We rent small six-axis industrial arms to packing halls and forges that need one for a season. Each arm moves between sites several times a year. It is hoisted off a truck, bolted to a customer's steel bed and set to work the same day by a fitter with hand tools. It stacks boxes or feeds hot parts for two shifts, in dust and splashing water.

Customers crash them. If one of the three large axes runs past its range at full speed, the arm must return to work after a repair on site, with its main structure intact. If power fails, no joint may sink.

Our 380 V cabinets stay as they are; the lead between is made to suit. The arm must join it at a single point, without tools.

The maker is a general machine works. Moulds and dies must pay back over a small yearly run, and every arm is assembled by hand.

| Target | Value |
|---|---|
| Payload, gripper included | 10 kg |
| Reach, first axis to wrist centre | 1400 mm |
| Rated motor power, total | 5300 W |
| Mass without cabinet | 175 kg at most |
| Turn about the base | 280° at least |
| Speed, three large axes / wrist axes | 150 / 250°/s at least |
| Repeatability | ±0.1 mm |
| Protection | IP54 |
| Joint positions kept while unplugged | 12 months |
| Bed | four M16 threads on a 265 mm square, 30 mm deep |
| Tool face | ISO 9409-1-31.5-4-M5 |
| Gripper supply at the forearm | 6 mm air tube, six signal wires |
| Yearly volume | 400 |
| Works cost without cabinet | €7,000 at most |

## Design

**The elbow sets the weight of everything beyond it**

I start with the arm stretched level, because that pose sizes the drives. I take 215 mm from the first axis to the shoulder, a 497 mm upper arm, a 195 mm elbow rise and a 660 mm forearm. The last two make √(195² + 660²) = 688 mm, so the wrist centre reaches 1400 mm. The tool face lies 190 mm further.

At the elbow, J3, the payload alone asks 98 N × 0.878 m = 86 N m. With the links I estimate 166.4 N m, against a cycloidal reducer rated at 167. That is almost no reserve. The next size up weighs 9.6 kg instead of 5.0. Hung at 497 mm, the extra 4.6 kg adds 22 N m at the shoulder, where I expect 389 N m against 412. That leaves about 1 N m before I have paid for a larger elbow casting. In this model I keep the small reducer and save weight ahead of it. One more kilogram at the wrist would cost 6.7 N m, so the links past the shoulder are aluminium. Pedestal and turret are cast iron, since their weight loads no lifting axis.

A parallel link could bring J3's 4.9 kg motor down to the turret and relieve the shoulder by 24 N m. It would also add exposed pivots to a rental machine. The larger J2 reducer named in the check below gives the shoulder its reserve without them, so I leave out both link and balancer.

The 5300 W divides into 1500, 2000, 1000, 400, 200 and 200 W. J1 lifts no weight and works only against inertia. I estimate 80 kg m² stretched, so its 1150 N m peak gives 14 rad/s². With the wrist bent square, J4 and J5 each hold about 21 N m against ratings of 39 and 40. J6 holds 10 N m with the load 100 mm off its axis, against 22. Every motor has a brake. J2's holds 16 × 105 = 1680 N m at the joint, four times the 389 N m that it carries.

The upper arm bolts to the faces of both reducers from one side, so either joint comes apart without spreading a fork. The price is twist in the arm. The sides of its cable tunnel, about 10 mm thick at the waist, therefore grow to 19 mm near the two mouths that give access to the screws.

**Seven lines through a turning forearm**

The wrist motors could sit behind the elbow, but their shafts would then fill the middle of J4, where air and wires must pass. I put both across the fork instead. J4 gets a hollow strain wave unit driven by a belt from a motor under the elbow cover. With the forearm level, that motor stands 110 mm straight above J3's axis, so it barely loads it. A nylon sleeve with a 23 mm bore takes the seven lines, which form a bundle 17 mm across. They twist freely in the neck, up to a rubber grommet that holds them.

J5's belt runs outside one cheek to a strain wave unit. J6's runs outside the other to a cross shaft and a pair of mitre gears. A J6 motor in the nose would save those gears but send its leads across J5's 210° of swing. As built, no wire crosses J5.

All cores meet the cabinet at one lever-locked connector on the pedestal, with 74 of its 76 contacts used. Three conduits loop behind the turret. The forearm harness is separate and plugs in under the elbow cover, so a worn one is changed without disturbing the conduit through the upper arm. Two lithium cells behind the connector panel keep the encoders counting.

**Stops that are meant to be spent**

J1's peak of 1150 N m at 140 mm radius is 8.2 kN. A rigid stop would pass a full-speed blow into the castings, so I use a buffered S355 finger that bends. Where it leaves its cove it is 25 × 17.5 mm. S355 this thick yields at 345 MPa, so the plastic moment is 25 × 17.5²/4 × 345 = 660 N m, which over a 64 mm lever is 10.3 kN. The drive alone can make its skin yield, from about 7 kN, but cannot fold it. An overrun should fold it, and the fitter then changes it with four M12 screws. J2 and J3 have steel stops on the same principle, held by two screws each. J4, J5 and J6 are limited by the controller.

**What 400 a year allows**

A die for one aluminium link might cost €50,000, or €125 on each of the first year's arms. Milling hollow links from solid wastes most of the block. I choose cored sand castings, with 1.2° draft, 3 mm coves where there is room and 2.5 mm of stock on machined faces. The five aluminium links are brought to T6 before machining, because as cast they could yield under the screw heads. Stops, brackets and motor plates are laser-cut, and shafts and pulleys are turned. Five of the six pulleys are one part, and J5 and J6 share one motor type, which also cuts a rental firm's spares. Motors, reducers, belts, bearings, mitre gears and connectors are bought.

**Putting it together and keeping it running**

The deck is screwed to the pedestal. The turret, with two reducers in it, is lowered on and screwed from below on a turn-over stand. The upper arm follows, then the elbow, built on a bench. The wrist is assembled in its fork, and the forearm lines are threaded through before the fork is bolted to the neck. Wrist belts are reached under two side covers. Changing the J4 belt means drawing two plugs and the air tube and passing their plate through the belt. Two 10 mm pin holes in the foot let the arm return to the same place on a bed, and each axis has zero marks for a 5 mm gauge.

**Check against the brief**

- Payload: missed. On my estimate J3 carries 10 kg only with its centre at the tool face, and then with 0.6 N m to spare. I estimate 9.4 kg at 50 mm out and 8.9 kg at 100 mm. Any real gripper puts the centre further out, so this is a shortfall, and it is the price of the small elbow reducer. J3 must take the next size up, and J2 the size of J1's: with the load 100 mm out, the shoulder then carries 389 + 22 + 10 = 421 N m, past its 412.
- Reach: met, 215 + 497 + 688 = 1400 mm. An upper arm of 495 mm would miss it by 2 mm. J3's larger reducer, 190 mm across instead of 145, needs an elbow rise 23 mm higher to clear J4's motor, and the reach then grows to 215 + 497 + √(218² + 660²) = 1407 mm.
- Motor power: met, 5300 W.
- Mass: not yet shown. I state 158 kg, from my sum of the links, and it becomes 166 kg with the larger reducers before their castings grow. The grown castings must be added to that sum, and the first arm goes on a scale.
- Turn about the base: met, 330°.
- Speed: met, 171°/s on the slowest large axis and 297°/s on the slowest wrist axis. J6 at its own 375°/s runs its motor at the full 5000 rpm, so the controller holds it to 371°/s when J5 also turns at full speed.
- Repeatability and IP54: to be tested.
- Position memory: met by calculation. 2 × 2.4 Ah at 0.3 mA is 16,000 hours, about 22 months.
- Bed and tool face: met, with M16 screws 25 mm into the 30 mm threads on a 265 mm square, and M5 threads on a 31.5 mm circle.
- Gripper supply: met, a 6 mm air fitting and eight signal poles.
- Cabinet connection: met, one connector closed by levers. Whether the cabinets' present drivers suit these motors and encoders is not shown; the buyer must be asked for their data.
- Joints held in a power cut: met, by a brake on every motor. J3's holds 840 N m against 166, J4's 120 and J5's 150 against 21, J6's 120 against 10.
- Hoisting off a truck: missed, because the lifting eyes lie too low. Their place on the turret has to clear the moving arm, and their slings the folded one; both have to be worked out.
- Overrun and repair on site: to be tested on all three stops. First the blow on J4's bearing must be worked out, since a stop halts the arm faster than the ramps below allow.
- Hot parts and two shifts: not shown. The heat at the wrist's rubber seals and the life of reducers, belts and bearings must be worked out from a customer's cycle.
- Set to work the same day: to be timed, once the eyes have moved.
- Works cost: not costed; the parts list and hours must be priced before release. Sand castings, laser-cut plates and the shared pulley and motor serve it, but the larger reducers add to it.
- Volume: 400 a year suits patterns and jigs.

Three weak spots remain. At full load the controller lengthens the ramps of J2 and J3 to keep J4's bearing under 258 N m: to 0.35 s for J2 alone, 0.25 s for J3 alone, and more when both move. In the worst pose I estimate ±54 MPa at the corners of the upper arm's mouths, against a fatigue limit near 60, so that casting needs a fatigue test. A crack there drops the forearm, so the walls at those corners must first be thickened, as far as a new sum with the heavier elbow asks. The lifting eyes, 292 mm above the bed, lie below the centre of mass, so a hoist also needs a strap round the turret. Without it the arm can tip on the hook, so the eyes must move to the turret, above the folded arm's centre of mass.

The model that follows has none of these changes yet. The reducers, the elbow rise, the arm's walls and the eyes all hold up its release.

design.py (build123d, millimetres) builds the pieces and their assembly, and ends with product, the parts list, where each made piece names the folder of its shop programs. Its other words: bodies: what moves as one, the first standing still; joins: how the copies of a body hold; joints: a tree, each at 0 in the pose drawn; couples: gears, screws, belts and cables; cables: drawn only; order: each copy with the way it comes from, and how far; show: about six seconds of the product at work; stands: false if it is held, hung or bolted down; mounted: what a wall, door or bench holds; yearly: how many are made in a year; spec: the ratings, loads, sizes and flows of such a product; drives: what moves each axis; tools: tool points with their payload; tolerances: datums, sizes and fits that matter, by piece. Part 1 of 5:

FILE: design.py
"""Six-axis industrial arm: 10 kg at a reach of 1400 mm."""

import math
from dataclasses import dataclass, replace
from functools import cache

from build123d import *


# ---------------------------------------------------------------- axes
SHOULDER_X, SHOULDER_Z = 215, 545
UPPER_ARM, ELBOW_RISE, FOREARM, NOSE = 497, 195, 660, 190
SWING, LEAN, PITCH, NOSE_PITCH = -4, 58, 18.5, 4
ANCHOR_GRIP = 25  # how far the anchor screws go into the steel bed that the foot stands on

# Each link's frame: x forward, y away from the upper arm's side, z up when the arm stands upright.
BASE = Pos(0, 0, ANCHOR_GRIP)
TURRET = BASE * Rot(0, 0, SWING)
ARM = TURRET * Pos(SHOULDER_X, 0, SHOULDER_Z) * Rot(0, -LEAN, 0)
ELBOW = ARM * Pos(0, 0, UPPER_ARM) * Rot(0, LEAN - PITCH, 0)
FORE = ELBOW * Pos(0, 0, ELBOW_RISE)
WRIST = FORE * Pos(FOREARM, 0, 0) * Rot(0, PITCH - NOSE_PITCH, 0)

# ---------------------------------------------------------------- shop standards
STOCK, DRAFT, COVE, LEAD_IN, DRILL_POINT = 2.5, 1.2, 3, 0.5, 140
LINK_TEMPER = "T6, 70 HB at least"  # upper arm, elbow housing, neck, fork and wrist body are solution treated, quenched and aged before they are machined
EDGE_BREAK = 0.3  # on the machined edges of castings that a hand meets; it is cut but not drawn
FIT, LARGE_FIT, PILOT_FIT, JOURNAL_PRESS = 0.04, 0.1, 0.02, 0.01  # the pilots of motors and cycloidal reducers are h7 in H7
PITCHES = {3: 0.5, 4: 0.7, 5: 0.8, 6: 1, 8: 1.25, 10: 1.5, 12: 1.75, 14: 2, 16: 2}
CLEAR = {3: 3.4, 4: 4.5, 5: 5.5, 6: 6.6, 8: 9, 10: 11, 12: 13.5, 14: 15.5, 16: 18}
CAP_HEADS = {3: (5.5, 2.5), 4: (7, 3), 5: (8.5, 4), 6: (10, 5), 8: (13, 6), 10: (16, 8), 12: (18, 10), 14: (21, 12), 16: (24, 14)}  # ISO 4762: head, key
GASKET, GASKET_GAP = 1, 0.85
SHEET, PLATE = 3, 5
CORD, CORD_GROOVE, CORD_SQUEEZED, OUTPUT_RING = 2.5, 3.4, 1.9, 40  # O-rings
WRIST_O_RING, WRIST_GROOVE = (48, 1.5), (52, 1.15)  # bore and cord; outer diameter and depth
LIP_PRESS, GREASE_PLUG = 0.5, (10, 1, 8)  # plug: thread, pitch, length
GAUGE = 5  # each axis stands at zero when a pin or blade of this size lies in the marks of both its links
UP = (Align.CENTER, Align.CENTER, Align.MIN)


@dataclass(frozen=True)
class Holes:
    """Holes that go into a face; depth is the thread's if they are tapped, and head is a counterbore (diameter, depth)."""
    face: Plane
    spots: list
    d: float
    depth: float
    tapped: bool = False
    through: bool = False
    head: tuple = None
    above: float = 0
    fine: float = None
    reamed: bool = False

    @property
    def pitch(self):
        return self.fine or PITCHES[self.d]

    @property
    def drill(self):
        return round(self.d - self.pitch, 1) if self.tapped else self.d

    @property
    def drilled(self):
        return self.depth + 3 * self.pitch if self.tapped and not self.through else self.depth

    def places(self, lift=0):
        return [self.face.location * Pos(x, y, lift) for x, y in self.spots]


@dataclass(frozen=True)
class Seat:
    """A round bore that goes into a face; one that locates has a lead-in."""
    face: Plane
    d: float
    depth: float
    locates: bool = True

    @property
    def floor(self):
        return self.face.offset(-self.depth)


@dataclass(frozen=True)
class Notch:
    """A zero mark: a slot for the gauge that goes into a face, from its round end at the origin along x."""
    face: Plane
    length: float
    depth: float

    @property
    def floor(self):
        return self.face.offset(-self.depth)

    @property
    def outline(self):
        return slot(self.length + GAUGE, GAUGE, self.length / 2)


@dataclass(frozen=True)
class Finger:
    """An end stop that bends in an overrun: a foot (from x, to x, height) about y = 0, and a finger with a buffer on either side of its head."""
    foot: tuple
    thick: float
    root: float
    head: float
    top: float
    buffer_z: float

    @property
    def buffer_tap(self):
        return Holes(rear(-self.head / 2, self.top - SHORT_BUFFER.d / 2, self.buffer_z), CENTRE, SHORT_BUFFER.screw, self.head, tapped=True, through=True)


@dataclass(frozen=True)
class Buffer:
    d: float
    height: float
    screw: int
    stud: float


BUFFER, SHORT_BUFFER, FINGER_COVE = Buffer(20, 15, 6, 8), Buffer(16, 8, 5, 6), 8


def grease_tap(face, depth, **more):
    return Holes(face, CENTRE, GREASE_PLUG[0], depth, tapped=True, through=True, fine=GREASE_PLUG[1], **more)


def near(y, x=0, z=0):
    return Plane((x, y, z), (1, 0, 0), (0, -1, 0))


def far(y, x=0, z=0):
    return Plane((x, y, z), (1, 0, 0), (0, 1, 0))


def top(z, x=0, y=0):
    return Plane((x, y, z), (1, 0, 0), (0, 0, 1))


def under(z, x=0, y=0):
    return Plane((x, y, z), (1, 0, 0), (0, 0, -1))


def front(x, y=0, z=0):
    return Plane((x, y, z), (0, 1, 0), (1, 0, 0))


def rear(x, y=0, z=0):
    return Plane((x, y, z), (0, -1, 0), (-1, 0, 0))


def polar(r, angle):
    return r * math.cos(math.radians(angle)), r * math.sin(math.radians(angle))


def circle_of(d, count, start=None):
    return [polar(d / 2, (180 / count if start is None else start) + 360 * k / count) for k in range(count)]


def corners(a, b, x=0, y=0):
    return [(x + a, y + b), (x - a, y + b), (x - a, y - b), (x + a, y - b)]


def rows_of_three(outer, middle, step):
    return tuple((s * x, y) for s in (1, -1) for x, y in ((outer, -step), (middle, 0), (outer, step)))


CENTRE = [(0, 0)]


# ---------------------------------------------------------------- bought drives
@dataclass(frozen=True)
class Motor:
    """A servo motor: flange on z = 0, shaft toward -z, sockets toward -x."""
    frame: float
    pilot: float
    spigot: float
    circle: float
    screw: int
    flange: float
    stator: float
    brake: float
    cap: float
    cap_length: float
    shaft: float
    shaft_length: float
    key: tuple
    rotor: float
    socket: float
    flying_leads: bool = False

    @property
    def spots(self):
        return circle_of(self.circle, 4)

    @property
    def length(self):
        return self.stator + self.brake

    @property
    def small(self):
        return self.frame <= 60

    @property
    def power_socket(self):
        return rear(-self.frame / 2, 0, self.socket)

    @property
    def encoder_socket(self):
        return rear(-self.cap / 2, 0, self.length + self.cap_length / 2)


J1_MOTOR = Motor(130, 110, 6, 145, 8, 12, 106, 36, 84, 34, 22, 50, (6, 6, 22), 74, 86)
J2_MOTOR = replace(J1_MOTOR, stator=120, socket=100)
J3_MOTOR = Motor(110, 95, 5, 130, 8, 12, 84, 34, 76, 40, 19, 40, (6, 6, 22), 62, 42)
J4_MOTOR = Motor(60, 50, 3, 70, 4, 7, 66, 26, 50, 20, 14, 23, (5, 5, 10), 34, 46)
WRIST_MOTOR = replace(J4_MOTOR, stator=50, brake=24, socket=30, flying_leads=True)
MOTOR_COLLAR = 11
POWER_PLUG, ENCODER_PLUG, SOCKET_HEIGHT, SOCKET_THREAD = (28, 36, 78), (22, 28, 64), 12, 9  # thread, body, length
PLUG_KNEE = 0.82
LEAD_BLOCK, LOW_SOCKET, LOW_SOCKET_X, LOW_SCREW_X = (12, 22, 16), (10, 10, 5), -3, 7


@dataclass(frozen=True)
class Cycloid:
    """A cycloidal reducer: output face on z = 0, motor toward +z."""
    d: float
    flange: tuple
    pilot: float
    pilot_end: float
    carrier: float
    length: float
    circle: float
    screw: int
    output: tuple
    output_screw: int
    case_ring: float
    motor_z: float
    motor: Motor
    ratio: int = 105
    sunk: float = 0

    @property
    def spots(self):
        return circle_of(self.circle, 16)

    @property
    def shaft_tip(self):
        return self.motor_z - self.motor.shaft_length


OUTPUT_Y, ARM_BACK = -79, -76
J1_OUTPUT_Z, TURRET_Z, J1_PAD_Z, J2_PAD_Y, J3_PAD_Y = 322, 357, 505, 49, 57
J2_SPOTS, J3_SPOTS = rows_of_three(40.5, 43.5, 28), rows_of_three(30, 33, 21)
J1_GEAR = Cycloid(222, (10, 35), 190, 48, 140, 78, 206, 8, J2_SPOTS, 14, 170, J1_PAD_Z - J1_OUTPUT_Z, J1_MOTOR, ratio=121, sunk=9)
J2_GEAR = Cycloid(190, (17, 41), 160, 54, 128, 71, 175, 8, J2_SPOTS, 14, 145, J2_PAD_Y - OUTPUT_Y, J2_MOTOR)
J3_GEAR = Cycloid(145, (19, 39), 124, 49, 100, 63, 134, 6, J3_SPOTS, 10, 112, J3_PAD_Y - OUTPUT_Y, J3_MOTOR)
INPUT_HUB, INPUT_PINION, INPUT_WEB, LIP_SEAL, BONDED_SEAL = 35, 22, 12, (35, 52, 7), (6, 10, 1)
J3_MOTOR_TURN = 30
J4_RATIO, J5_RATIO, J6_RATIO = 50, 100, 80

# ---------------------------------------------------------------- pedestal
FOOT, FOOT_HEIGHT, FOOT_CORNER, FOOT_NOTCH, FOOT_RELIEF = 306, 30, 22, 72, (126, 6)
ANCHOR_PITCH, ANCHOR_SEAT, ANCHOR_BOSS = 265, 37, 34
ANCHOR_WASHER = (17, 30, 3)
ANCHOR_LENGTH = ANCHOR_WASHER[2] + ANCHOR_SEAT + ANCHOR_GRIP
BODY_HALF, BODY_BOW, BODY_CHEEK, BODY_BACK, BODY_TOP, BODY_WALL, BODY_BLEND = 115, 143, 108, 140, 214, 11, 9
COLUMN, COLUMN_TOP, DECK_D, DECK_TOP, DECK_PILOT, DECK_UNDER = 217, 310, 218, 330, 166, 302
EYE_Z, EYE_X, EYE_RING, EYE_BAR, EYE_COLLAR = 292, 107, 54, 12, 30
FLOOR_TOP, FLOOR_HOLE, FLOOR_PLATE, THIN_SHEET = 20, 144, 188, 2
FLOOR_SEAT = Seat(under(0), FLOOR_PLATE + 2, 10, False)
FLOOR_TAPS = Holes(FLOOR_SEAT.floor, circle_of(170, 8), 5, FLOOR_TOP - FLOOR_SEAT.depth, tapped=True, through=True)
PANEL_SIZE, PANEL_Z, WINDOW = (196, 166), 122, (164, 136)
ANCHOR_HOLES = Holes(top(ANCHOR_SEAT), corners(ANCHOR_PITCH / 2, ANCHOR_PITCH / 2), CLEAR[16], ANCHOR_SEAT, through=True, head=(34, 0), above=4)
DECK_SEAT = Seat(top(COLUMN_TOP), DECK_PILOT, 10)
DECK_TAPS = Holes(top(COLUMN_TOP), circle_of(190, 8), 10, 18, tapped=True)
EYE_TAPS = [Holes(side, CENTRE, 12, 30, tapped=True, through=True) for side in (front(EYE_X, 0, EYE_Z), rear(-EYE_X, 0, EYE_Z))]
EYE_LEDGE = top(EYE_Z - EYE_COLLAR / 2 - 1)
PANEL_FACE = Plane((0, BODY_BACK, PANEL_Z), (-1, 0, 0), (0, 1, 0))
PANEL_TAPS = Holes(PANEL_FACE, corners(90, 75) + [(90, 0), (-90, 0), (0, 75), (0, -75)], 5, 9.5, tapped=True)
FOOT_PINS = Holes(under(0), [(s * 95, s * ANCHOR_PITCH / 2) for s in (1, -1)], 10, 14, reamed=True)  # they set the robot on its bed again
STOP_FACE = Plane((0, 125, 258), (-1, 0, 0), (0, 1, 0))
STOP_TAPS = Holes(STOP_FACE, corners(32, 20), 12, 23, tapped=True)
STOP_FOOT, STOP_RADIUS, STOP_TOP = (96, 72), 140, 374
J1_STOP = Finger((-STOP_FOOT[0] / 2, STOP_FOOT[0] / 2, STOP_FOOT[1]), 25, 18, 14, STOP_TOP - STOP_FACE.origin.Z, STOP_RADIUS - STOP_FACE.origin.Y)
STOP_HOLES = Holes(top(J1_STOP.thick), STOP_TAPS.spots, CLEAR[12], J1_STOP.thick, through=True)
DECK_HOLES = Holes(top(DECK_TOP), DECK_TAPS.spots, CLEAR[10], DECK_TOP - COLUMN_TOP, through=True, head=(18, 10.5))
DECK_OUTPUT_HOLES = Holes(top(J1_OUTPUT_Z), J1_GEAR.output, CLEAR[14], J1_OUTPUT_Z - DECK_UNDER, through=True)
# J1's used grease leaves by a well in the middle of the deck and a passage to its rim, beside the stop
DRAIN_Z, DRAIN_TURN, DRAIN_RISE = 310, 12, 5
DECK_DRAIN = replace(grease_tap(Plane(Pos(0, 0, DRAIN_Z) * Rot(0, 0, -DRAIN_TURN) * Rot(DRAIN_RISE, 0, 0) * far(DECK_D / 2).location), 11, above=1), through=False)
DECK_PASSAGE = Holes(DECK_DRAIN.face, CENTRE, DECK_DRAIN.drill, DECK_D / 2 - 4, above=1)
DECK_WELL = Holes(top(J1_OUTPUT_Z), CENTRE, 16, J1_OUTPUT_Z - DRAIN_Z + 2)
DECK_MARK = Notch(top(DECK_TOP, 0, 2 - DECK_D / 2).rotated((0, 0, -90)), 6, 10)
DECK_EARTH_TAP = Holes(under(DECK_UNDER), [(0, -68)], 5, 9.5, tapped=True)

# Connector panel, as seen from outside
PANEL, PANEL_SHEET = BASE * PANEL_FACE.offset(GASKET_GAP).location, 4
THICK, THIN = 38, 25
THICK_GLAND, THIN_GLAND, GLAND_WALL, INSERT_LENGTH = (40, 50, 34), (32, 40, 28), 2.5, 8  # thread, body, height
THICK_GLAND_AT, THIN_GLANDS_AT = (-52, 38), [(2, 44), (52, 44)]
HAN_AT, HAN_CUTOUT, HAN_FLANGE = (0, -48), (112, 35), (140, 43)  # size 24B bulkhead housing
HAN_TAPS = Holes(top(PANEL_SHEET), corners(65, 16, *HAN_AT), 4, PANEL_SHEET, tapped=True, through=True)
# Its six bays from -x on, as (bays, rows of (count, diameter)): J3 to J6 phases and brakes, air, encoders with thermistors and user signals, J1, J2
HAN_BAY, HAN_MODULES = 15, [(2, [(5, 3)] * 4), (1, [(2, 8)]), (1, [(11, 1.5), (10, 1.5), (11, 1.5), (10, 1.5)]), (1, [(3, 5.5), (4, 2.5)]), (1, [(3, 5.5), (4, 2.5)])]
BOARD_AT, BOARD_SIZE, BOARD_THICK, BOARD_SPOTS, STANDOFF = (-36, -7), (84, 36), 1.6, corners(37, 13), 10
CELL_PLUGS, OUTPUT_PLUG, PLUG_HEIGHTS = (26, 5), -14, (6, 7)  # JST PH for the cells and JST XH for the encoders, so that neither lead fits the other's socket
STANDOFF_HOLES = Holes(top(PANEL_SHEET), [(BOARD_AT[0] + x, BOARD_AT[1] + y) for x, y in BOARD_SPOTS], 4.2, PANEL_SHEET, through=True, reamed=True)
CELL, CELL_PLAY, CELLS_AT, CLAMP_WALL, CLAMP_EAR, CLAMP_SPAN = (14.5, 50.5), 0.5, (45, -6), 1.6, (12, 4), 46  # ER14505, at its largest
STUD_HOLE, STUD_LENGTH = Holes(top(PANEL_SHEET), [(-23, 18)], 5, PANEL_SHEET, through=True, reamed=True), 15
CLAMP_HOLES = replace(STUD_HOLE, spots=[(CELLS_AT[0] + s * CLAMP_SPAN / 2, CELLS_AT[1]) for s in (1, -1)])
LUG_THICK, LUG_REACH, LUG_HEIGHT, LUG_TURNS, TOOTHED_WASHER = 0.8, 9.5, 11, (0, -70), (5.3, 10, 0.6)

# Each lead's way through a gland's sealing insert, as (diameter, x, y)
POWER_LEAD, ENCODER_LEAD, WRIST_LEAD, AIR_TUBE, WIRE, EARTH_WIRE, LEAD_BEND = 9, 6, 5, 6, 1.4, 3, 3.3
THIN_WAYS = ((POWER_LEAD, 4, 6), (ENCODER_LEAD, -6, 6))
ELBOW_WAYS = ((POWER_LEAD, 6, -9.5), (ENCODER_LEAD, -3.5, -12), (WRIST_LEAD, -10.5, -7.5), (WRIST_LEAD, -13, -1))
# The forearm's lines lie round its air tube: J5 encoder, user signals, J5 power, earth, J6 power, J6 encoder
WRIST_LINES = (WRIST_LEAD, WRIST_LEAD, WRIST_LEAD, EARTH_WIRE, WRIST_LEAD, WRIST_LEAD, AIR_TUBE)
WRIST_WAYS = tuple((d, x - 2, y + 5) for d, (x, y) in zip(WRIST_LINES, circle_of(14, 6, 0) + CENTRE))

# ---------------------------------------------------------------- turret
BARREL = [(111, 416), (95, 434), (94, 454), (72, 478), (30, 490)]  # radius, height
HOUSING_R, HOUSING_FACE, PAD = 100, -62, 134
BRACKET = [(40, 376), (185, 376), (185, 533), (73, 533), (70, 500), (40, 500)]
BRACKET_Y, BRACKET_POCKET = (-50, 26), [(122, 392), (169, 392), (169, 440), (122, 470)]
CROWN_D, CROWN_Z, TAIL, TAIL_Z = 42, 653, (-110, -60, 24), 474
DOG = (130, 174, 358, 8)  # the nib that carries the zero mark: from x, to x, underside, half width
DOG_TOOTH, DOG_FLANK, DOG_COVE = (162, 11), 20, 5  # to x, half width of the tip: behind the nib the dog is a tooth, which the J1 stop meets near its root
BARREL_FLAT = (-106, 408)  # a scallop in the barrel's shoulder: y, and z of its ledge
DOG_MARK = Notch(under(DOG[2], DOG[1] - 3), 7, 10)
SHOULDER_MARK_R, SHOULDER_MARK_RIB = 100, (18, 104)  # rib: width, top above the axis
SHOULDER_MARK = Notch(near(HOUSING_FACE, SHOULDER_X, SHOULDER_Z + SHOULDER_MARK_R).rotated((0, -90, 0)), 7, 8)
J1_CASE_SEAT = Seat(under(TURRET_Z), J1_GEAR.pilot, J1_GEAR.pilot_end - J1_GEAR.flange[1] + 0.2)
J1_CASE_TAPS = Holes(under(TURRET_Z), J1_GEAR.spots, 8, 16, tapped=True)
J2_RECESS = Seat(near(HOUSING_FACE, SHOULDER_X, SHOULDER_Z), J2_GEAR.d + 1, J2_GEAR.flange[1] - J2_GEAR.flange[0], False)
J2_CASE_SEAT = Seat(J2_RECESS.floor, J2_GEAR.pilot, J2_GEAR.pilot_end - J2_GEAR.flange[1] + 0.2)
J2_CASE_TAPS = Holes(J2_RECESS.floor, J2_GEAR.spots, 8, 18, tapped=True)
J1_PAD, J2_PAD = top(J1_PAD_Z), far(J2_PAD_Y, SHOULDER_X, SHOULDER_Z)
J3_PAD = far(J3_PAD_Y).rotated((0, J3_MOTOR_TURN + 90 + 180, 0))
SEAL_DEPTH, SEAL_WALL, SEAL_BOSS = 26, 16, 72
J1_BELLY = [(98, 64), (98, 88), (83, 106), (83, 126), (62, 141)]  # radius, and height over the reducer's output face
J3_BELLY = [(71, 66), (71, 106), (66, 111), (43, 111), (38, 106)]


def motor_seats(pad, motor):
    """Pilot, well, lip seal seat and shaft bore under a motor."""
    pilot = Seat(pad, motor.pilot, motor.spigot + 1)
    well = Seat(pilot.floor, 64, SEAL_DEPTH - pilot.depth, False)
    seal = Seat(well.floor, LIP_SEAL[1], LIP_SEAL[2])
    return [pilot, well, seal, Seat(seal.floor, 44, SEAL_WALL - seal.depth + 3, False)]


def motor_taps(pad, motor):
    return Holes(pad, motor.spots, motor.screw, 15.5, tapped=True)


TAIL_TAPS = Holes(top(TAIL_Z), [(-94, 12), (-94, -12)], 8, 15, tapped=True)
J2_FILLER = grease_tap(top(CROWN_Z, SHOULDER_X, -6), 42)
J1_FILLER = grease_tap(far(BARREL[0][0] - 2, 0, 400), 14, head=(16, 0), above=3)  # filled to this level
J1_NIPPLE_TAP, NIPPLE_THREAD = Holes(top(462), [(-76, 31)], 6, 16, tapped=True, head=(10, 0), above=14), 5.5
STRIP_THICK, STRIP_WIDTH, STRIP_WAIST, STRIP_X, STRIP_BEND, STRIP_RADIUS, CROSSBAR = 5, 40, 26, (-78, -208), 30, 6, (4, 15)
TONGUES, TONGUE, CLIP_AT, CLIP_WIDTH, CLIP_BAND = [(-55, THICK), (32, THIN), (62, THIN)], (30, 12), 21, 9, 0.8  # y and conduit; end and width

# ---------------------------------------------------------------- upper arm
# Along the arm: rear and front edge at the back face, rear and front edge of the outer face, and its y.
ARM_ROWS = [(0, -95, 95, -88, 88, -110), (30, -94, 90, -86, 80, -112), (70, -92, 73, -79, 57, -125), (110, -91, 56, -69, 28, -140), (145, -89, 46, -58, 9, -146),
            (190, -88, 39, -57, 5, -147), (260, -85, 35, -56, 4, -147), (330, -82, 37, -56, 5, -147), (375, -80, 43, -57, 10, -146), (410, -78, 52, -62, 30, -136),
            (445, -77, 65, -67, 53, -119), (475, -75.5, 73, -68, 65, -108), (UPPER_ARM, -75, 75, -68, 68, -107)]
ARM_WALL, ARM_FLOOR, TUNNEL_Z = 8, -96, (70, 430)
TUNNEL_WAIST, ARCH_WALL, ARCH_CROWN = (190, 330), 19, 10  # beyond its waist the tunnel is an arch, whose thick sides lead the arm's twist round the corners of the mouths
SHOULDER_MOUTH = (85, [(143, 8), (143, -58), (85, -75)])  # rim radius, corners as (z, x)
ELBOW_MOUTH = (65, [(376, 8), (376, -57), (430, -63)])
ARM_PADS, ARM_PAD_SIZE, ARM_PAD_Y, CONDUIT_X = (176, 333), (62, 20), -150, -26
HOLDER_Z, HOLDER_SEAT, HOLDER_WIDTH, HOLDER_RISE, HOLDER_BAND, HOLDER_GRIP, HOLDER_BOSS = (131, 388), -93, 12, 26, 1.5, 0.6, 11
J2_FLOOR, J3_FLOOR = -101, -98
ARM_HUBS = [(0, 190, J2_FLOOR), (UPPER_ARM, 156, J3_FLOOR)]  # raised floors that lead the sideways bending into the joints: z, diameter, face
ARM_PILOTS = [Seat(far(ARM_BACK, 0, z), gear.carrier, ARM_BACK - OUTPUT_Y) for z, gear in ((0, J2_GEAR), (UPPER_ARM, J3_GEAR))]
ARM_FLOORS = [Seat(near(y - 8, 0, z), d, 8, False) for y, z, d in ((J2_FLOOR, 0, 152), (J3_FLOOR, UPPER_ARM, 118))]
ARM_HOLES = [Holes(s.floor, g.output, CLEAR[g.output_screw], OUTPUT_Y - s.floor.origin.Y, through=True) for s, g in zip(ARM_FLOORS, (J2_GEAR, J3_GEAR))]
ARM_DRAINS = [grease_tap(s.floor, OUTPUT_Y - s.floor.origin.Y) for s in ARM_FLOORS]
ARM_PAD_TAPS = Holes(near(ARM_PAD_Y), [(CONDUIT_X + dx, z) for z in ARM_PADS for dx in (20, -20)], 6, 12, tapped=True, through=True)
HOLDER_HOLES = Holes(far(ARM_BACK), [(CONDUIT_X, -z) for z in HOLDER_Z], CLEAR[6], ARM_BACK - HOLDER_SEAT, through=True, head=(11, 6.5))
HOLDER_FACES = Holes(near(ARM_FLOOR - 1), [(CONDUIT_X, z) for z in HOLDER_Z], 14, HOLDER_SEAT - ARM_FLOOR + 1)
# The J2 stop block is a U that stands on the arm's back; its buffers meet the turret two to three degrees past either end of J2
BLOCK_X, BLOCK_Z, BLOCK_SIZE, BUFFER_Y = 4, 126, (79, 47, 25), -40
BLOCK_CORE, BLOCK_WEB, BLOCK_TIP, BLOCK_HEEL, BLOCK_THROAT = (36, 22), 12, 10, 16, 4.5
BLOCK_TAPS = Holes(far(ARM_BACK, BLOCK_X, BLOCK_Z), [(9, 0), (-9, 0)], 10, ARM_BACK - ARM_FLOOR, tapped=True, through=True)
BLOCK_HOLES = Holes(far(BLOCK_CORE[1], 0, BLOCK_SIZE[2] / 2), BLOCK_TAPS.spots, CLEAR[10], BLOCK_CORE[1], through=True)
BLOCK_BUFFER_TAPS = [Holes(side(s * BLOCK_SIZE[0] / 2, BUFFER_Y - ARM_BACK, BLOCK_SIZE[2] / 2), CENTRE, BUFFER.screw, BLOCK_WEB, tapped=True, through=True) for side, s in ((front, 1), (rear, -1))]
# The J3 stop lies on the arm's back; a lug of the elbow meets it one degree past either end of J3
J3_STOP, J3_STOP_FACE = Finger((-32, 74, 32), 20, 13, 13, 83, 12), Plane((0, ARM_BACK, 324), (-1, 0, 0), (0, 1, 0))
J3_STOP_TAPS = Holes(J3_STOP_FACE, [(-18, 0), (60, 0)], 12, ARM_BACK - ARM_FLOOR, tapped=True, through=True)
J3_STOP_HOLES = Holes(top(J3_STOP.thick), J3_STOP_TAPS.spots, CLEAR[12], J3_STOP.thick, through=True, head=(20, 12.5))
ARM_EARTH_TAP, ARM_EARTH_BOSS = Holes(near(ARM_FLOOR - 2), [(3, 389)], 5, ARM_BACK - ARM_FLOOR + 2, tapped=True, through=True, head=(14, 0), above=STOCK + 1), 11
ELBOW_MARK_R = 83
ARM_MARKS = Holes(far(ARM_BACK), [(0, -SHOULDER_MARK_R), (0, ELBOW_MARK_R - UPPER_ARM)], GAUGE, ARM_BACK - ARM_FLOOR + 1, through=True, reamed=True)

# ---------------------------------------------------------------- elbow
# Up the housing: rear point, front point (x, z), half width, and how full the section is.
ELBOW_ROWS = [(-77, 4, 78, 4, 51, 2.6), (-82, 48, 83, 42, 52, 2.6), (-84, 90, 87, 65, 54, 2.6), (-65, 138, 95, 85, 56, 2.6), (-39, 180, 102, 101, 58, 2.6),
              (-8, 218, 110, 113, 58.5, 2.5), (34, 246, 119, 123, 58.5, 2.4), (88, 252, 130, 131, 58.5, 2.2), (143, 253.5, 143, 136.5, 58.5, 2)]
ELBOW_R, ELBOW_FACE, ELBOW_WALL, ELBOW_COVER_WALL = 85, -71, 6, 4
J4_FACE, J4_LIP, BULKHEAD_X = 148, 121, 106
SEAM_X, SEAM_Z, SEAM_SLANT = 39, 197, 45
SEAM = Plane((SEAM_X, 0, SEAM_Z), (1, 0, 1), (-1, 0, 1))
COVER_SPOTS = [(t, s * y) for t, y in ((-28, 44), (-101, 40)) for s in (1, -1)]
ELBOW_COVER_TAPS = Holes(SEAM, COVER_SPOTS, 4, 9, tapped=True)
COVER_SEAT = 6
ELBOW_COVER_HOLES = Holes(SEAM.offset(COVER_SEAT), COVER_SPOTS, CLEAR[4], COVER_SEAT, through=True, head=(9, 0), above=40)
J3_RECESS = Seat(near(ELBOW_FACE), J3_GEAR.d + 1, OUTPUT_Y + J3_GEAR.flange[1] - ELBOW_FACE)
J3_CASE_SEAT = Seat(J3_RECESS.floor, J3_GEAR.pilot, J3_GEAR.pilot_end - J3_GEAR.flange[1] + 0.2)
J3_CASE_TAPS = Holes(J3_RECESS.floor, J3_GEAR.spots, 6, 14, tapped=True)
J3_FILLER = grease_tap(rear(-83, 8, -8), 14, head=(16, 0), above=3)
J3_LUG, J3_LUG_Y, LUG_HEEL = [(78, 4), (105, 4), (105, 20), (68, 42)], (-70, -46), (83, -32)  # heel: x and y at which its far side leaves the barrel
BACK_LUG, BACK_LUG_TURN, LUG_COVE = [(68, -42), (105, -19), (105, 0), (78, 0)], 114, 10
ELBOW_MARK = Notch(near(ELBOW_FACE, 0, -ELBOW_MARK_R).rotated((0, 90, 0)), 6, 8)
LIP_MARK = Notch(front(J4_FACE, 0, ELBOW_RISE - J4_LIP / 2 + 1).rotated((-90, 0, 0)), 6, 6)
GLAND_X, GLAND_Z, GLAND_Y, GLAND_FLANGE, GLAND_BORE, GLAND_SEAL = 52, 157, 66, (70, 50, 5), 34, 40
GLAND_FACE = Plane((GLAND_X, -GLAND_Y, GLAND_Z), (1, 0, 1), (0, -1, 0))
GLAND_TAPS = Holes(GLAND_FACE, corners(27, 18), 4, 8.5, tapped=True)
GLAND_HOLE = Seat(GLAND_FACE, GLAND_BORE, 22, False)
FAR_GLAND_TAP = Holes(far(GLAND_Y - 4, 36, 140), CENTRE, THIN_GLAND[0], 16, tapped=True, through=True, fine=1.5)
KNEE_RISE, KNEE_REACH, KNEE_TURN = 30, 44, 52
NAME_PAD, NAME_PAD_Y = [(70, 244), (131, 248), (129, 222), (73, 222)], -54

# Under the elbow's cover the forearm's lines end in two sockets and an air fitting on a plate; the J4 belt passes over it
PLUG_PLATE, PLUG_PLATE_SIDE = rear(SEAM_X, 0, ELBOW_RISE + 4), [(28, -23), (28, 24), (17, 38)]
PLUG_PLATE_TAPS, PLUG_PLATE_BOSS = Holes(PLUG_PLATE, [(11, 33), (-11, 33)], 4, 8.5, tapped=True), (10, 14)
ELBOW_SOCKETS = [(17.5, 0), (-17.5, 0)]  # power, signals
SOCKET_FLANGE, SOCKET_BACK, SOCKET_NOSE, ELBOW_PLUG = (17, 42, 4), (15, 24, 7), (13, 24, 11), (17, 27, 25)  # width, height, and how far each reaches from the plate's face
SOCKET_FLANGE_TAPS = Holes(top(0), [(0, 17), (0, -17)], 3, SOCKET_FLANGE[2], tapped=True, through=True)
JACK_TAP = Holes(top(SOCKET_NOSE[2]), [(0, 8)], 3, 7.5, tapped=True)
PANEL_PLAY, PANEL_NUT, AIR_FITTING = 0.2, (12, 14, 3), (12, 10, 10)  # nut: thread, across flats, height; fitting: thread, shank, head

# Hollow strain wave unit, size 25, along the forearm
J4_CASE, J4_CASE_X, J4_BACK, J4_OUTPUT, J4_OUTPUT_X, J4_SHAFT, J4_BORE, J4_SHAFT_X = 107, (122, 139), 84, 85, 156, 38, 29, 88
J4_RECESS = Seat(front(J4_FACE, 0, ELBOW_RISE), J4_CASE, J4_FACE - J4_CASE_X[0])
J4_CLEARANCE = Seat(J4_RECESS.floor, J4_BACK + 2, J4_CASE_X[0] - BULKHEAD_X + 1, False)
J4_CASE_TAPS = Holes(J4_RECESS.floor, circle_of(97, 12), 4, 9.5, tapped=True)
J4_OUTPUT_SPOTS = circle_of(72, 12)
SLEEVE, SLEEVE_X, SLEEVE_FLANGE = (23, 27), 66, (50, 2)

# Belts of 5 mm pitch, 9 wide, and their pulleys
BELT_PITCH, BELT_WIDTH, BELT_BACK, PITCH_LINE, GROOVE, GROOVE_DEPTH = 5, 9, 1.8, 0.57, 3.2, 2.2
PULLEY_TEETH, HOLLOW_TEETH, PULLEY_LENGTH, PULLEY_FLANGE, END_WASHER, SPRING_WASHER = 20, 32, 12.5, (36, 1.5), 2, (4.3, 9, 1)
HOLLOW_FLANGE, HOLLOW_HUB, HOLLOW_BORE, HOLLOW_LENGTH = (56, 2), 52, 30, 30
J4_MOTOR_X, J4_CENTRES, J4_FLAT = 60, 84.5, (60, 68, 77)  # the flat on the barrel lets the motor slide to tension its belt
HOLLOW_X = J4_MOTOR_X + MOTOR_COLLAR + PULLEY_FLANGE[1]
HOLLOW_TAP = Holes(front(HOLLOW_HUB / 2, 0, 23), CENTRE, 5, (HOLLOW_HUB - J4_SHAFT) / 2 + 0.5, tapped=True, through=True)
J4_PLATE_TAPS = Holes(rear(J4_MOTOR_X + PLATE, 0, ELBOW_RISE), [(37, 0), (-37, 0)], 6, 13, tapped=True)
J4_PLATE_HEAD, J4_PLATE_SEAT, SLOT_TRAVEL = (88, 22), (91, 28), 4
BELT_WINDOW, BELT_WINDOW_AT, PULLEY_WASHER, SHAFT_FLAT = (26, 10), (20, 48), (4.3, 20, 1.5), (1, 8)  # flat: depth, length

# ---------------------------------------------------------------- forearm
NECK_X, NECK_R, NECK_WALL, NECK_FLANGE, NECK_FLOOR, NECK_MOUTH = 152, 55, 4.5, (124, 164), 167, 94
JOINT_X, JOINT_FLANGE, JOINT_PILOT, FORK_HALF, FORK_HIGH = 368, 13, 104, 67, 63
NECK_TAPER, NECK_NOTCH = (230, 46.5, 30), (44, 41)
NECK_RECESSES = [[(236, 85, 50), (300, 106, 71), (352, 123, 71)], [(250, 79, 58), (352, 79, 114)]]  # inside the cross: x, width, height
JOINT_SPOTS = corners(56, 53)
NECK_PILOT = Seat(rear(NECK_X), J4_OUTPUT, J4_OUTPUT_X - NECK_X)
NECK_THROAT = Seat(NECK_PILOT.floor, 36, NECK_FLOOR - J4_OUTPUT_X + STOCK, False)
NECK_OUTPUT_HOLES = Holes(NECK_PILOT.floor, J4_OUTPUT_SPOTS, CLEAR[4], NECK_FLOOR - J4_OUTPUT_X, through=True)
NECK_SPOT_FACES = Holes(front(NECK_FLOOR + STOCK), J4_OUTPUT_SPOTS, 16, STOCK)
NECK_JOINT_HOLES = Holes(front(JOINT_X), JOINT_SPOTS, CLEAR[8], JOINT_FLANGE, through=True)
NECK_JOINT_FACES = Holes(rear(JOINT_X - JOINT_FLANGE - 4), JOINT_SPOTS, 16, 4)
NECK_PIN = Holes(front(JOINT_X), [(60, 0)], 6, 9, reamed=True)
NECK_MARK = Notch(rear(NECK_X, 0, -NECK_FLANGE[0] / 2).rotated((90, 0, 0)), 15, 6)
SPIGOT, GROMMET, GROMMET_GAP, FORK_THROAT = 4, 4, 3.4, 92
GROMMET_WAYS, GROMMET_GRIP, GROMMET_SLIT = [(22, 8), (14, 32), (-8, 24), (-26, -8), (-6, -26), (22, -8), (-22, 12)], 0.6, (22, 2)
FORK_PILOT = Seat(rear(JOINT_X), JOINT_PILOT, SPIGOT + GROMMET_GAP)
FORK_TAPS = Holes(rear(JOINT_X), JOINT_SPOTS, 8, 19, tapped=True)
FORK_PIN = Holes(rear(JOINT_X), [(-60, 0)], 6.05, 9, reamed=True)  # the dowel is tight in the neck and slides in here
COVER_X, BAY_X, CHEEK, WEB, FORK_WALL, BAY_WINDOW = 393, (381, 585), 44, 52, 5, (410, 579, 34)
BAY_HIGH, BAY_MOUTH, POCKET_X, POCKET_HALF, RIM, SIDE_BOSS = 59, (122, 88, 13), 418, 49, 7, 11
SIDE_SPOTS = [(x, s * 56) for x in (408, 563) for s in (1, -1)] + [(FOREARM + 56, 0)]
SIDES = [near(-FORK_HALF), far(FORK_HALF)]
SIDE_TAPS = [Holes(side, SIDE_SPOTS, 4, 9, tapped=True) for side in SIDES]
WEBS = [near(-WEB, FOREARM), far(WEB, FOREARM)]
CHEEK_BORES = [Seat(web, 72, WEB - CHEEK + 1) for web in WEBS]
CHEEK_TAPS = [Holes(web, circle_of(84, 8), 5, WEB - CHEEK, tapped=True, through=True) for web in WEBS]
J6_MOTOR_X, J5_MOTOR_X, MOTOR_PLATE, MOTOR_PLATE_SPOTS = 460, 545, (68, 97), corners(22, 42)
MOTOR_MOUNTS = [near(-WEB, J6_MOTOR_X), far(WEB, J5_MOTOR_X)]
MOTOR_PLATE_TAPS = [Holes(mount, MOTOR_PLATE_SPOTS, 5, WEB - CHEEK, tapped=True, through=True) for mount in MOTOR_MOUNTS]
PLATE_TAPS = Holes(top(PLATE), WRIST_MOTOR.spots, 4, PLATE, tapped=True, through=True)
PULLEY_Y = WEB + MOTOR_COLLAR
# The wrist motors' own leads are plugged into a bar across the far window, in reach under that cover
SOCKET_BAR, SOCKET_BAR_X, SOCKET_ROW = (8, 96, 16), 442, (-25.5, -8.5, 25.5, 8.5)  # J6 power and encoder, J5 power and encoder
WRIST_PLUG, WRIST_SOCKET_COLLAR = (12, 15, 30, 8), 4  # thread, body, length, grip
SOCKET_BAR_TAPS = Holes(far(WEB, SOCKET_BAR_X), [(0, 42), (0, -42)], 4, WEB - CHEEK, tapped=True, through=True)
SOCKET_BAR_HOLES = Holes(top(SOCKET_BAR[2]), SOCKET_BAR_TAPS.spots, CLEAR[4], SOCKET_BAR[2], through=True)
WRIST_SOCKET_HOLES = Holes(front(SOCKET_BAR[0] / 2, 0, SOCKET_BAR[2] / 2), [(-z, 0) for z in SOCKET_ROW], WRIST_PLUG[0] + PANEL_PLAY, SOCKET_BAR[0], through=True)
FORK_EARTH_TAP = Holes(near(-WEB), [(520, -40)], 5, WEB - CHEEK, tapped=True, through=True)
FORK_LUG, FORK_PLAQUE, FORK_MARK = (372, 391, 78, 12), (536, 582, 66, 30), (652, 674, 73)
FORK_TOP_PAD, FORK_TOP_TAP = (636, 656, 66), Holes(top(65), [(644, -51)], 6, 9.5, tapped=True, head=(11, 0), above=3)  # for a hose guide, shut by a screw
J5_MARK_X, J5_MARK_Z = 1, 62
FORK_NOTCH = Notch(top(FORK_MARK[2], FOREARM + J5_MARK_X, -CHEEK + 4).rotated((0, 0, -90)), 25, FORK_MARK[2] - J5_MARK_Z - GAUGE / 2)
COVER_EDGE, COVER_HEIGHT, COVER_FLAT, COVER_WALL, COVER_LEDGE = 5, 18, 35, 3.5, 3
SIDE_COVER_HOLES = Holes(top(COVER_LEDGE), SIDE_SPOTS, CLEAR[4], COVER_LEDGE, through=True)
BOX_X, BOX_HALF, BOX_Z, BOX_HEIGHT, BOX_CORNER, BOX_WALL, BOX_EAR = (437, 493), 46, 65, 37, 20, 6, (10, 4)
BOX_SPOTS = [(x, s * 38) for x in (BOX_X[0] - 5, BOX_X[1] + 5) for s in (1, -1)]
BOX_TAPS = Holes(top(BOX_Z), BOX_SPOTS, 4, BOX_Z - BAY_HIGH, tapped=True, through=True)
BOX_WAY = Holes(top(BOX_Z), [(456, -15), (456, 15)], 22, BOX_Z - BAY_HIGH, through=True)
BOX_HOLES = Holes(top(BOX_EAR[1]), BOX_SPOTS, CLEAR[4], BOX_EAR[1], through=True)
BOX_ROOM = (BOX_X[1] - BOX_X[0] - 2 * BOX_WALL, 66, 31)
OUTLET_FACE, OUTLET_PLATE, OUTLET_WINDOW = front(BOX_X[1], 0, 19), (68, 28), (51, 20)  # window
OUTLET_TAPS = Holes(OUTLET_FACE, corners(29.5, 9), 3, BOX_WALL + 2, tapped=True, through=True)
OUTLETS, SIGNAL_NUT, SIGNAL_COLLAR = [(y, 0) for _, y in BOX_WAY.spots], (16, 19, 4), (19, 5)  # signal socket and air fitting

# ---------------------------------------------------------------- wrist
WRIST_R, WRIST_HALF, WRIST_FLAT, NOSE_R, RING_D, RING_X, RING_STEP, RING_NECK = 58, 42, 78, 46, 108, (102, 116), 131, 84
WRIST_BAR = (-15, 8, 67)
WRIST_NOTCH = Notch(near(2 - WRIST_HALF, J5_MARK_X, J5_MARK_Z).rotated((0, -90, 0)), 7, 8)
WRIST_WALL, NOSE_HUB, NOSE_WEB = 4, 54, 37
J6_X, J6_FLANGE, J6_BODY, J6_BODY_X, J6_BEARING_X, J6_PILOT, TOOL_FLANGE = 149, (82, 8), 60, 175, 186, 48, 40
J5_FLANGE, J5_BODY_END, J5_OUTPUT, J5_OUTPUT_Y, J5_WALL_Y = (94, 7), 32, 50, 29, 22
WRIST_RECESSES = [Seat(side, 75, WRIST_HALF - J5_BODY_END + 1, False) for side in (near(-WRIST_HALF), far(WRIST_HALF))]
WRIST_PILOT = Seat(WRIST_RECESSES[1].floor, J5_OUTPUT, J5_BODY_END - 1 - J5_OUTPUT_Y)
TRUNNION_GROOVE = Seat(WRIST_RECESSES[0].floor, *WRIST_GROOVE, False)
WRIST_CROSS_BORE = Seat(TRUNNION_GROOVE.floor, 48, 12)
# The mitre gears run in a close room, filled with 50 g of semi-fluid grease through two ports between the cheeks
MITRE_ROOM, MITRE_ROOM_WALL, PORT_BOSS, PORT_ANGLE, CORE_WINDOW = 50, 4, 13, 45, (32, 10)
GEAR_PORTS = [Holes(Plane(Rot(0, s * PORT_ANGLE, 0) * rear(-WRIST_R).location), CENTRE, 6, 9, tapped=True, above=1) for s in (1, -1)]
GEAR_PASSAGES = [Holes(port.face, CENTRE, port.drill, WRIST_R - MITRE_ROOM / 2, through=True, above=1) for port in GEAR_PORTS]
WRIST_HEAD_SEAT = Seat(near(J5_WALL_Y - 4), 46, 4, False)
WRIST_OUTPUT_HOLES = Holes(WRIST_PILOT.floor, circle_of(35, 8), CLEAR[5], J5_OUTPUT_Y - J5_WALL_Y, through=True)
TRUNNION_TAPS = Holes(WRIST_RECESSES[0].floor, circle_of(59, 6), 4, 8, tapped=True)
RING_SEAT = Seat(front(RING_X[1]), 84, 7)
RING_TAPS = Holes(front(RING_X[1]), circle_of(96, 8), 4, 9, tapped=True)
BEARINGS = {6002: (15, 32, 9), 6004: (20, 42, 12), 6808: (40, 52, 7), 6902: (15, 28, 7)}
NOSE_WALL, CARRIER_SEAT_X, REAR_BEARING_X, FRONT_BEARING_X, WAVE_WASHER = (30, 52), 34, 36, 123, (26, 31.5, 2)
WAVE_TURNS, WAVES, WAVE_STRIP, WAVE_PRESS = 3, 3, 0.4, 0.2
REAR_BEARING_SEAT = Seat(front(NOSE_WALL[1] - 2), BEARINGS[6004][1], NOSE_WALL[1] - 2 - CARRIER_SEAT_X)
NOSE_WALL_FACE = Seat(front(NOSE_WALL[1] + 2), NOSE_HUB + 4, 4, False)
MITRE_SEAL, RING_SEAL, LIP_LEAD = (18, 26, 6), (13, 25, 5), (0.5, 1.5)  # bore, diameter, width; depth and length of the cone that leads a lip onto its land
NOSE_THROAT = Seat(REAR_BEARING_SEAT.floor, 37, 18)
CARRIER_X, CARRIER_LAND, CARRIER_RELIEF, CARRIER_O_RING, CARRIER_GROOVE = 27, (22, 1.5), 36, (34, 1.5), (34.7, 29.5, 2.1)  # groove: floor diameter, from x, width
RING_LAND = (21, 1)  # the shoulder behind the ring's seal: bore, width
RING_SEAL_X = FRONT_BEARING_X + BEARINGS[6002][2] + WAVE_WASHER[2] + RING_LAND[1]
RING_HOLES = Holes(front(RING_STEP), RING_TAPS.spots, CLEAR[4], RING_STEP - RING_X[1], through=True, head=(8, 6))
J6_TAPS = Holes(front(J6_X), circle_of(72, 8), 4, 9.5, tapped=True)
RING_FILLER = Holes(near(-RING_NECK / 2, J6_X - 6), CENTRE, 5, (RING_NECK - J6_PILOT) / 2, tapped=True, through=True)
RING_MARK = Holes(front(RING_STEP), [(48, 0)], GAUGE, 8, reamed=True)  # in line with the tool face's pin hole at zero
RING_RELIEFS = Holes(rear(FRONT_BEARING_X - 1), circle_of(58, 8), 17, 12)  # they take weight off the wrist
TOOL_TAPS = Holes(front(NOSE), circle_of(31.5, 8, 0)[1:], 5, 8, tapped=True)  # ISO 9409-1-31.5-4-M5, with three more
TOOL_PIN, TOOL_RECESS = Holes(front(NOSE), [(15.75, 0)], 5, 6), Seat(front(NOSE), 20, 4)
TRUNNION_Y, TRUNNION_FLANGE, INNER_BEARING_Y, CROSS_SEAL_Y, OUTER_BEARING_Y, TRUNNION_LAND = (24, 61), (68, 6), 26.5, 38, 49, 24
TRUNNION_HOLES = Holes(top(J5_BODY_END - 1 + TRUNNION_FLANGE[1]), TRUNNION_TAPS.spots, CLEAR[4], TRUNNION_FLANGE[1], through=True)
CAP_HOLES = Holes(top(WEB + J5_FLANGE[1]), CHEEK_TAPS[0].spots, CLEAR[5], J5_FLANGE[1], through=True)
MITRE_MODULE, MITRE_TEETH, MITRE_FACE, MITRE_BACK, MITRE_LENGTH, MITRE_BORE, MITRE_HUB = 1.5, 20, 7, 26, 14, 10, 19
SMALL_KEY, MITRE_WASHER, SPACER, NOSE_SHAFT = (3, 3, 8), (4.3, 14, 1.2), 19, 17.5
MITRE_SHIM = (10.1, 18, 0.5)  # picked from 0.1 to 1 thick, to set each gear's mounting distance and the backlash
WAVE_HUB = (J6_X + 1, 163)  # screwed against a shoulder of the nose shaft
NOSE_SHAFT_END = WAVE_HUB[1] - 0.5
MITRE_KEY_AT, WAVE_KEY_AT, PULLEY_KEY_AT = 19, 156, 6

SHAFT_END = MITRE_BACK - MITRE_LENGTH + 0.5
CROSS_SHAFT_END = PULLEY_Y + J4_MOTOR.shaft_length - MOTOR_COLLAR
MITRE_END_TAP = Holes(under(SHAFT_END), CENTRE, 4, 9.5, tapped=True)
WAVE_END_TAP = replace(MITRE_END_TAP, face=top(NOSE_SHAFT_END))
PULLEY_END_TAP = Holes(top(CROSS_SHAFT_END), CENTRE, 4, 9, tapped=True)


# ---------------------------------------------------------------- features, for use inside BuildPart
def outline(points, radius=0):
    with BuildSketch() as sketch:
        area = sum(a[0] * b[1] - a[1] * b[0] for a, b in zip(points, [*points[1:], points[0]]))
        Polygon(*(points if area > 0 else points[::-1]), align=None)
        if radius:
            fillet(sketch.vertices(), radius)
    return sketch.sketch


def oblong(width, height, radius=0, x=0, y=0):
    return outline(corners(width / 2, height / 2, x, y), radius)


def between(x0, x1, y0, y1, radius=0):
    return outline([(x0, y0), (x1, y0), (x1, y1), (x0, y1)], radius)


def disc(d, x=0, y=0):
    with BuildSketch() as sketch:
        with Locations((x, y)):
            Circle(d / 2)
    return sketch.sketch


def slot(length, width, x=0, y=0, angle=0):
    with BuildSketch() as sketch:
        with Locations((x, y)):
            SlotOverall(length, width, rotation=angle)
    return sketch.sketch


def turned(profile, plane=Plane.XY, mode=Mode.ADD, rounds=()):
    """Revolves (radius, height) points about the plane's normal; rounds gives (point, radius)."""
    with BuildSketch() as sketch:
        add(outline(profile))
        for point, radius in rounds:
            fillet(sketch.vertices().sort_by_distance((*point, 0))[0], radius)
    section = Plane(plane.origin, plane.x_dir, -plane.y_dir) * sketch.sketch
    revolve(section, Axis(plane.origin, plane.z_dir), mode=mode)


def cored(profile, plane=Plane.XY):
    """A round room in a casting, with a cove in each corner of the metal that has room for one."""
    points = [Vector(p) for p in profile]
    sense = sum(a.cross(b).Z for a, b in zip(points, points[1:] + points[:1]))
    legs = [(b, b - a, c - b) for a, b, c in zip(points, points[1:], points[2:])]
    turned(profile, plane, rounds=[((b.X, b.Y), COVE) for b, before, after in legs[1:-1] if before.cross(after).Z * sense > 0 and min(before.length, after.length) > COVE])


def blend(shape, radius):
    """Adds a solid, with a fillet where it meets the rest."""
    add(shape)
    fillet(edges(Select.NEW), radius)


def tube(bore, d, z0, z1, plane=Plane.XY, mode=Mode.ADD):
    turned([(bore / 2, z0), (d / 2, z0), (d / 2, z1), (bore / 2, z1)], plane, mode)


def prism(sketch, plane, amount, mode=Mode.ADD, taper=0):
    extrude(plane * sketch, amount, dir=plane.z_dir, taper=taper, mode=mode)


def pocket(sketch, plane, depth):
    prism(sketch, plane, -depth, Mode.SUBTRACT)


def drafted(sketch, y0, y1, mode=Mode.ADD):
    """A sketch in (x, z), drawn from the parting at y = 0 to y0 and y1 with foundry draft."""
    with BuildPart() as slab:
        for y in (y0, y1):
            if y:
                section = (near(0) * sketch).face()
                extrude(section if y < 0 else -section, abs(y), taper=DRAFT)
    add(slab.part, mode=mode)


def skim(plane, sketch=None, height=12):
    """Takes the machining stock off a face."""
    prism(sketch or oblong(1600, 1600), plane, height, Mode.SUBTRACT)


def bore(*seats):
    for seat in seats:
        r, lead = seat.d / 2, LEAD_IN * seat.locates
        mouth = [(r, -lead), (r + lead, 0)] if lead else [(r, 0)]
        turned([(0, -seat.depth), (r, -seat.depth), *mouth, (0, 0)], seat.face, Mode.SUBTRACT)


def drill(*patterns, pointed=True):
    """Threads are drawn plain at their major diameter, with the tap drill running on below them."""
    for holes in patterns:
        r, core = holes.d / 2, holes.drill / 2
        point = core / math.tan(math.radians(DRILL_POINT / 2)) * pointed
        if holes.through:
            profile = [(0, -holes.depth - 0.5), (r, -holes.depth - 0.5)]
        else:
            profile = [(0, -holes.drilled - point), (core, -holes.drilled)] + [(core, -holes.depth), (r, -holes.depth)] * holes.tapped
        if holes.head:
            profile += [(r, -holes.head[1]), (holes.head[0] / 2, -holes.head[1]), (holes.head[0] / 2, holes.above)]
        else:
            profile += [(r, holes.above)]
        with BuildPart() as cutter:
            turned(profile + [(0, holes.above)])
        add([place * cutter.part for place in holes.places()], mode=Mode.SUBTRACT)


def mark(*notches):
    for notch in notches:
        skim(notch.floor, notch.outline, notch.depth + STOCK)


def key_depth(key):
    """DIN 6885: how deep the key lies in its shaft."""
    return {3: 1.8, 5: 3, 6: 3.5}[key[0]]


def key_face(key, shaft, z):
    """The floor of a keyway on the +x side of a shaft along z."""
    return Plane((shaft / 2 - key_depth(key), 0, z), (0, 0, 1), (1, 0, 0))


def keyway(key, shaft, z):
    prism(slot(key[2], key[0]), key_face(key, shaft, z), key[1], Mode.SUBTRACT)


def hub_keyway_top(key, shaft):
    return shaft / 2 - key_depth(key) + key[1] + 0.3


def hub_bore(key, shaft, z0, z1):
    tube(0, shaft, z0, z1, mode=Mode.SUBTRACT)
    prism(between(0, hub_keyway_top(key, shaft), -key[0] / 2, key[0] / 2), top(z0), z1 - z0, Mode.SUBTRACT)


def hexagon(across_flats):
    return outline(circle_of(across_flats / math.cos(math.radians(30)), 6))


def smooth(rows, steps):
    """More rows, on Catmull-Rom curves through the given ones."""
    padded = [tuple(2 * a - b for a, b in zip(rows[0], rows[1])), *rows, tuple(2 * a - b for a, b in zip(rows[-1], rows[-2]))]
    blend = lambda a, b, c, d, t: b + t * (c - a + t * (2 * a - 5 * b + 4 * c - d + t * (3 * (b - c) + d - a))) / 2
    return [tuple(blend(*values, k / steps) for values in zip(*padded[i:i + 4])) for i in range(len(rows) - 1) for k in range(steps)] + [rows[-1]]


# ---------------------------------------------------------------- pedestal
def pedestal_plan(inset=0, back=BODY_BACK + STOCK + 4):
    half, cheek = BODY_HALF - inset, BODY_CHEEK - inset * 0.7
    with BuildSketch() as plan:
        with BuildLine():
            Polyline((half, -cheek), (half, back - inset), (-half, back - inset), (-half, -cheek))
            ThreePointArc((-half, -cheek), (0, inset - BODY_BOW), (half, -cheek))
        make_face()
        fillet(plan.vertices(), 14)
    return plan.sketch


def foot_plan():
    half, notch = FOOT / 2, BODY_HALF + 2
    side = [(half, -half), (half, -FOOT_NOTCH), (notch, -FOOT_NOTCH), (notch, FOOT_NOTCH), (half, FOOT_NOTCH), (half, half)]
    with BuildSketch() as plan:
        add(outline(side + [(-x, -y) for x, y in side]))
        fillet([v for v in plan.vertices() if abs(v.Y) > FOOT_NOTCH + 1], FOOT_CORNER)
        fillet([v for v in plan.vertices() if abs(abs(v.Y) - FOOT_NOTCH) < 0.1], 12)
    return plan.sketch


def pedestal_blends():
    """Coves where the column meets the body, and the body meets the foot."""
    r, b = COLUMN / 2 + 1, BODY_BLEND
    with BuildPart() as upper:
        turned([(0, BODY_TOP - 9), (r + 2 * b, BODY_TOP - 9), (r + 2 * b, BODY_TOP - 1), (r + 0.3, BODY_TOP + 0.5), (r - 0.5, BODY_TOP + 2 * b), (0, BODY_TOP + 2 * b)], rounds=[((r + 0.3, BODY_TOP + 0.5), b)])
        prism(pedestal_plan(0.3), top(FOOT_HEIGHT - 6), BODY_TOP, Mode.INTERSECT, DRAFT)
        prism(oblong(2 * COLUMN, 2 * (BODY_BOW - 14)), top(BODY_TOP - 20), 60, Mode.INTERSECT, DRAFT)
    with BuildPart() as lower:
        add(Solid.make_loft([(top(z) * pedestal_plan(inset)).face().outer_wire() for z, inset in ((FOOT_HEIGHT - 1, -5), (FOOT_HEIGHT + 6, 1))], ruled=True))
        prism(between(-BODY_HALF - 9, BODY_HALF + 9, -FOOT, -FOOT_NOTCH - 14), top(0), 60, Mode.INTERSECT, DRAFT)
    return [upper.part, lower.part]


@cache
def pedestal_body():
    """The casting's outside, drawn upward from the underside of the foot."""
    with BuildPart() as part:
        prism(foot_plan(), top(-STOCK), FOOT_HEIGHT + STOCK, taper=DRAFT)
        fillet(part.edges().group_by(Axis.Z)[-1], 4)
        prism(pedestal_plan(), top(FOOT_HEIGHT - 6), BODY_TOP - FOOT_HEIGHT + 6, taper=DRAFT)
        fillet(part.edges().group_by(Axis.Z)[-1], 8)
        r = COLUMN / 2
        turned([(0, BODY_TOP - 12), (r + 2, BODY_TOP - 12), (r - 0.3, COLUMN_TOP + STOCK), (0, COLUMN_TOP + STOCK)])
        add(pedestal_blends())
        pad = between(-STOP_FOOT[0] / 2, STOP_FOOT[0] / 2, 0, STOP_FACE.origin.Y + STOCK + 2, 6)  # for the J1 stop
        prism(pad, top(BODY_TOP - 6), COLUMN_TOP + STOCK - BODY_TOP + 6, taper=DRAFT)
        for place in ANCHOR_HOLES.places(-10):
            turned([(0, 0), (ANCHOR_BOSS / 2, 0), (ANCHOR_BOSS / 2 - 1, 10 + STOCK), (0, 10 + STOCK)], Plane(place))
    return part.part


@cache
def pedestal_room():
    with BuildPart() as part:
        prism(pedestal_plan(BODY_WALL, BODY_BACK - 2), top(FLOOR_TOP), BODY_TOP - BODY_WALL - FLOOR_TOP, taper=DRAFT)
        fillet(part.edges().group_by(Axis.Z)[-1], 10)
        fillet(part.edges().group_by(Axis.Z)[0], COVE)
        seat, floor = FLOOR_SEAT.d / 2 - STOCK, FLOOR_SEAT.depth - STOCK
        cored([(0, -STOCK), (seat, -STOCK), (seat, floor), (FLOOR_HOLE / 2, floor), (FLOOR_HOLE / 2, FLOOR_TOP + 1), (0, FLOOR_TOP + 1)])
        r, neck = COLUMN / 2 - BODY_WALL, DECK_PILOT / 2 - STOCK
        turned([(0, 150), (r, 150), (r - 1, 235), (neck, 272), (neck, COLUMN_TOP + STOCK), (0, COLUMN_TOP + STOCK)])
        prism(oblong(*WINDOW, 14), PANEL_FACE.offset(10), -32)
    return part.part


def panel_seat():
    return oblong(PANEL_SIZE[0] + 60, PANEL_SIZE[1] + 16, 10.5, 0, 6)


def stop_seat():
    return between(-STOP_FOOT[0] / 2 - 12, STOP_FOOT[0] / 2 + 12, -STOP_FOOT[1] / 2 - 1, STOP_FOOT[1], 10.5)


def eye_seats():
    return [between(side * EYE_X, side * (EYE_X + 24), -40, 40, 10.5) for side in (1, -1)]


def make_pedestal():
    with BuildPart() as part:
        add(pedestal_body())
        add(pedestal_room(), mode=Mode.SUBTRACT)
        skim(under(0))
        skim(top(COLUMN_TOP))
        for size in ((FOOT_RELIEF[0], 2 * FOOT), (2 * FOOT, FOOT_RELIEF[0])):
            pocket(oblong(*size), under(0), FOOT_RELIEF[1])
        skim(PANEL_FACE, panel_seat())
        skim(STOP_FACE, stop_seat(), 6)
        for seat in eye_seats():
            skim(EYE_LEDGE, seat, 50)
        bore(DECK_SEAT, FLOOR_SEAT)
        drill(ANCHOR_HOLES, FLOOR_TAPS, DECK_TAPS, *EYE_TAPS, PANEL_TAPS, STOP_TAPS, FOOT_PINS)
    return part.part


def deck_profile():
    r, pilot, recess, c = DECK_D / 2, (DECK_PILOT - LARGE_FIT) / 2, J1_GEAR.carrier / 2, LEAD_IN
    return [(0, DECK_UNDER), (pilot - c, DECK_UNDER), (pilot, DECK_UNDER + c), (pilot, COLUMN_TOP), (r - c, COLUMN_TOP), (r, COLUMN_TOP + c), (r, DECK_TOP - 1), (r - 1, DECK_TOP),
            (recess + c, DECK_TOP), (recess, DECK_TOP - c), (recess, J1_OUTPUT_Z), (0, J1_OUTPUT_Z)]
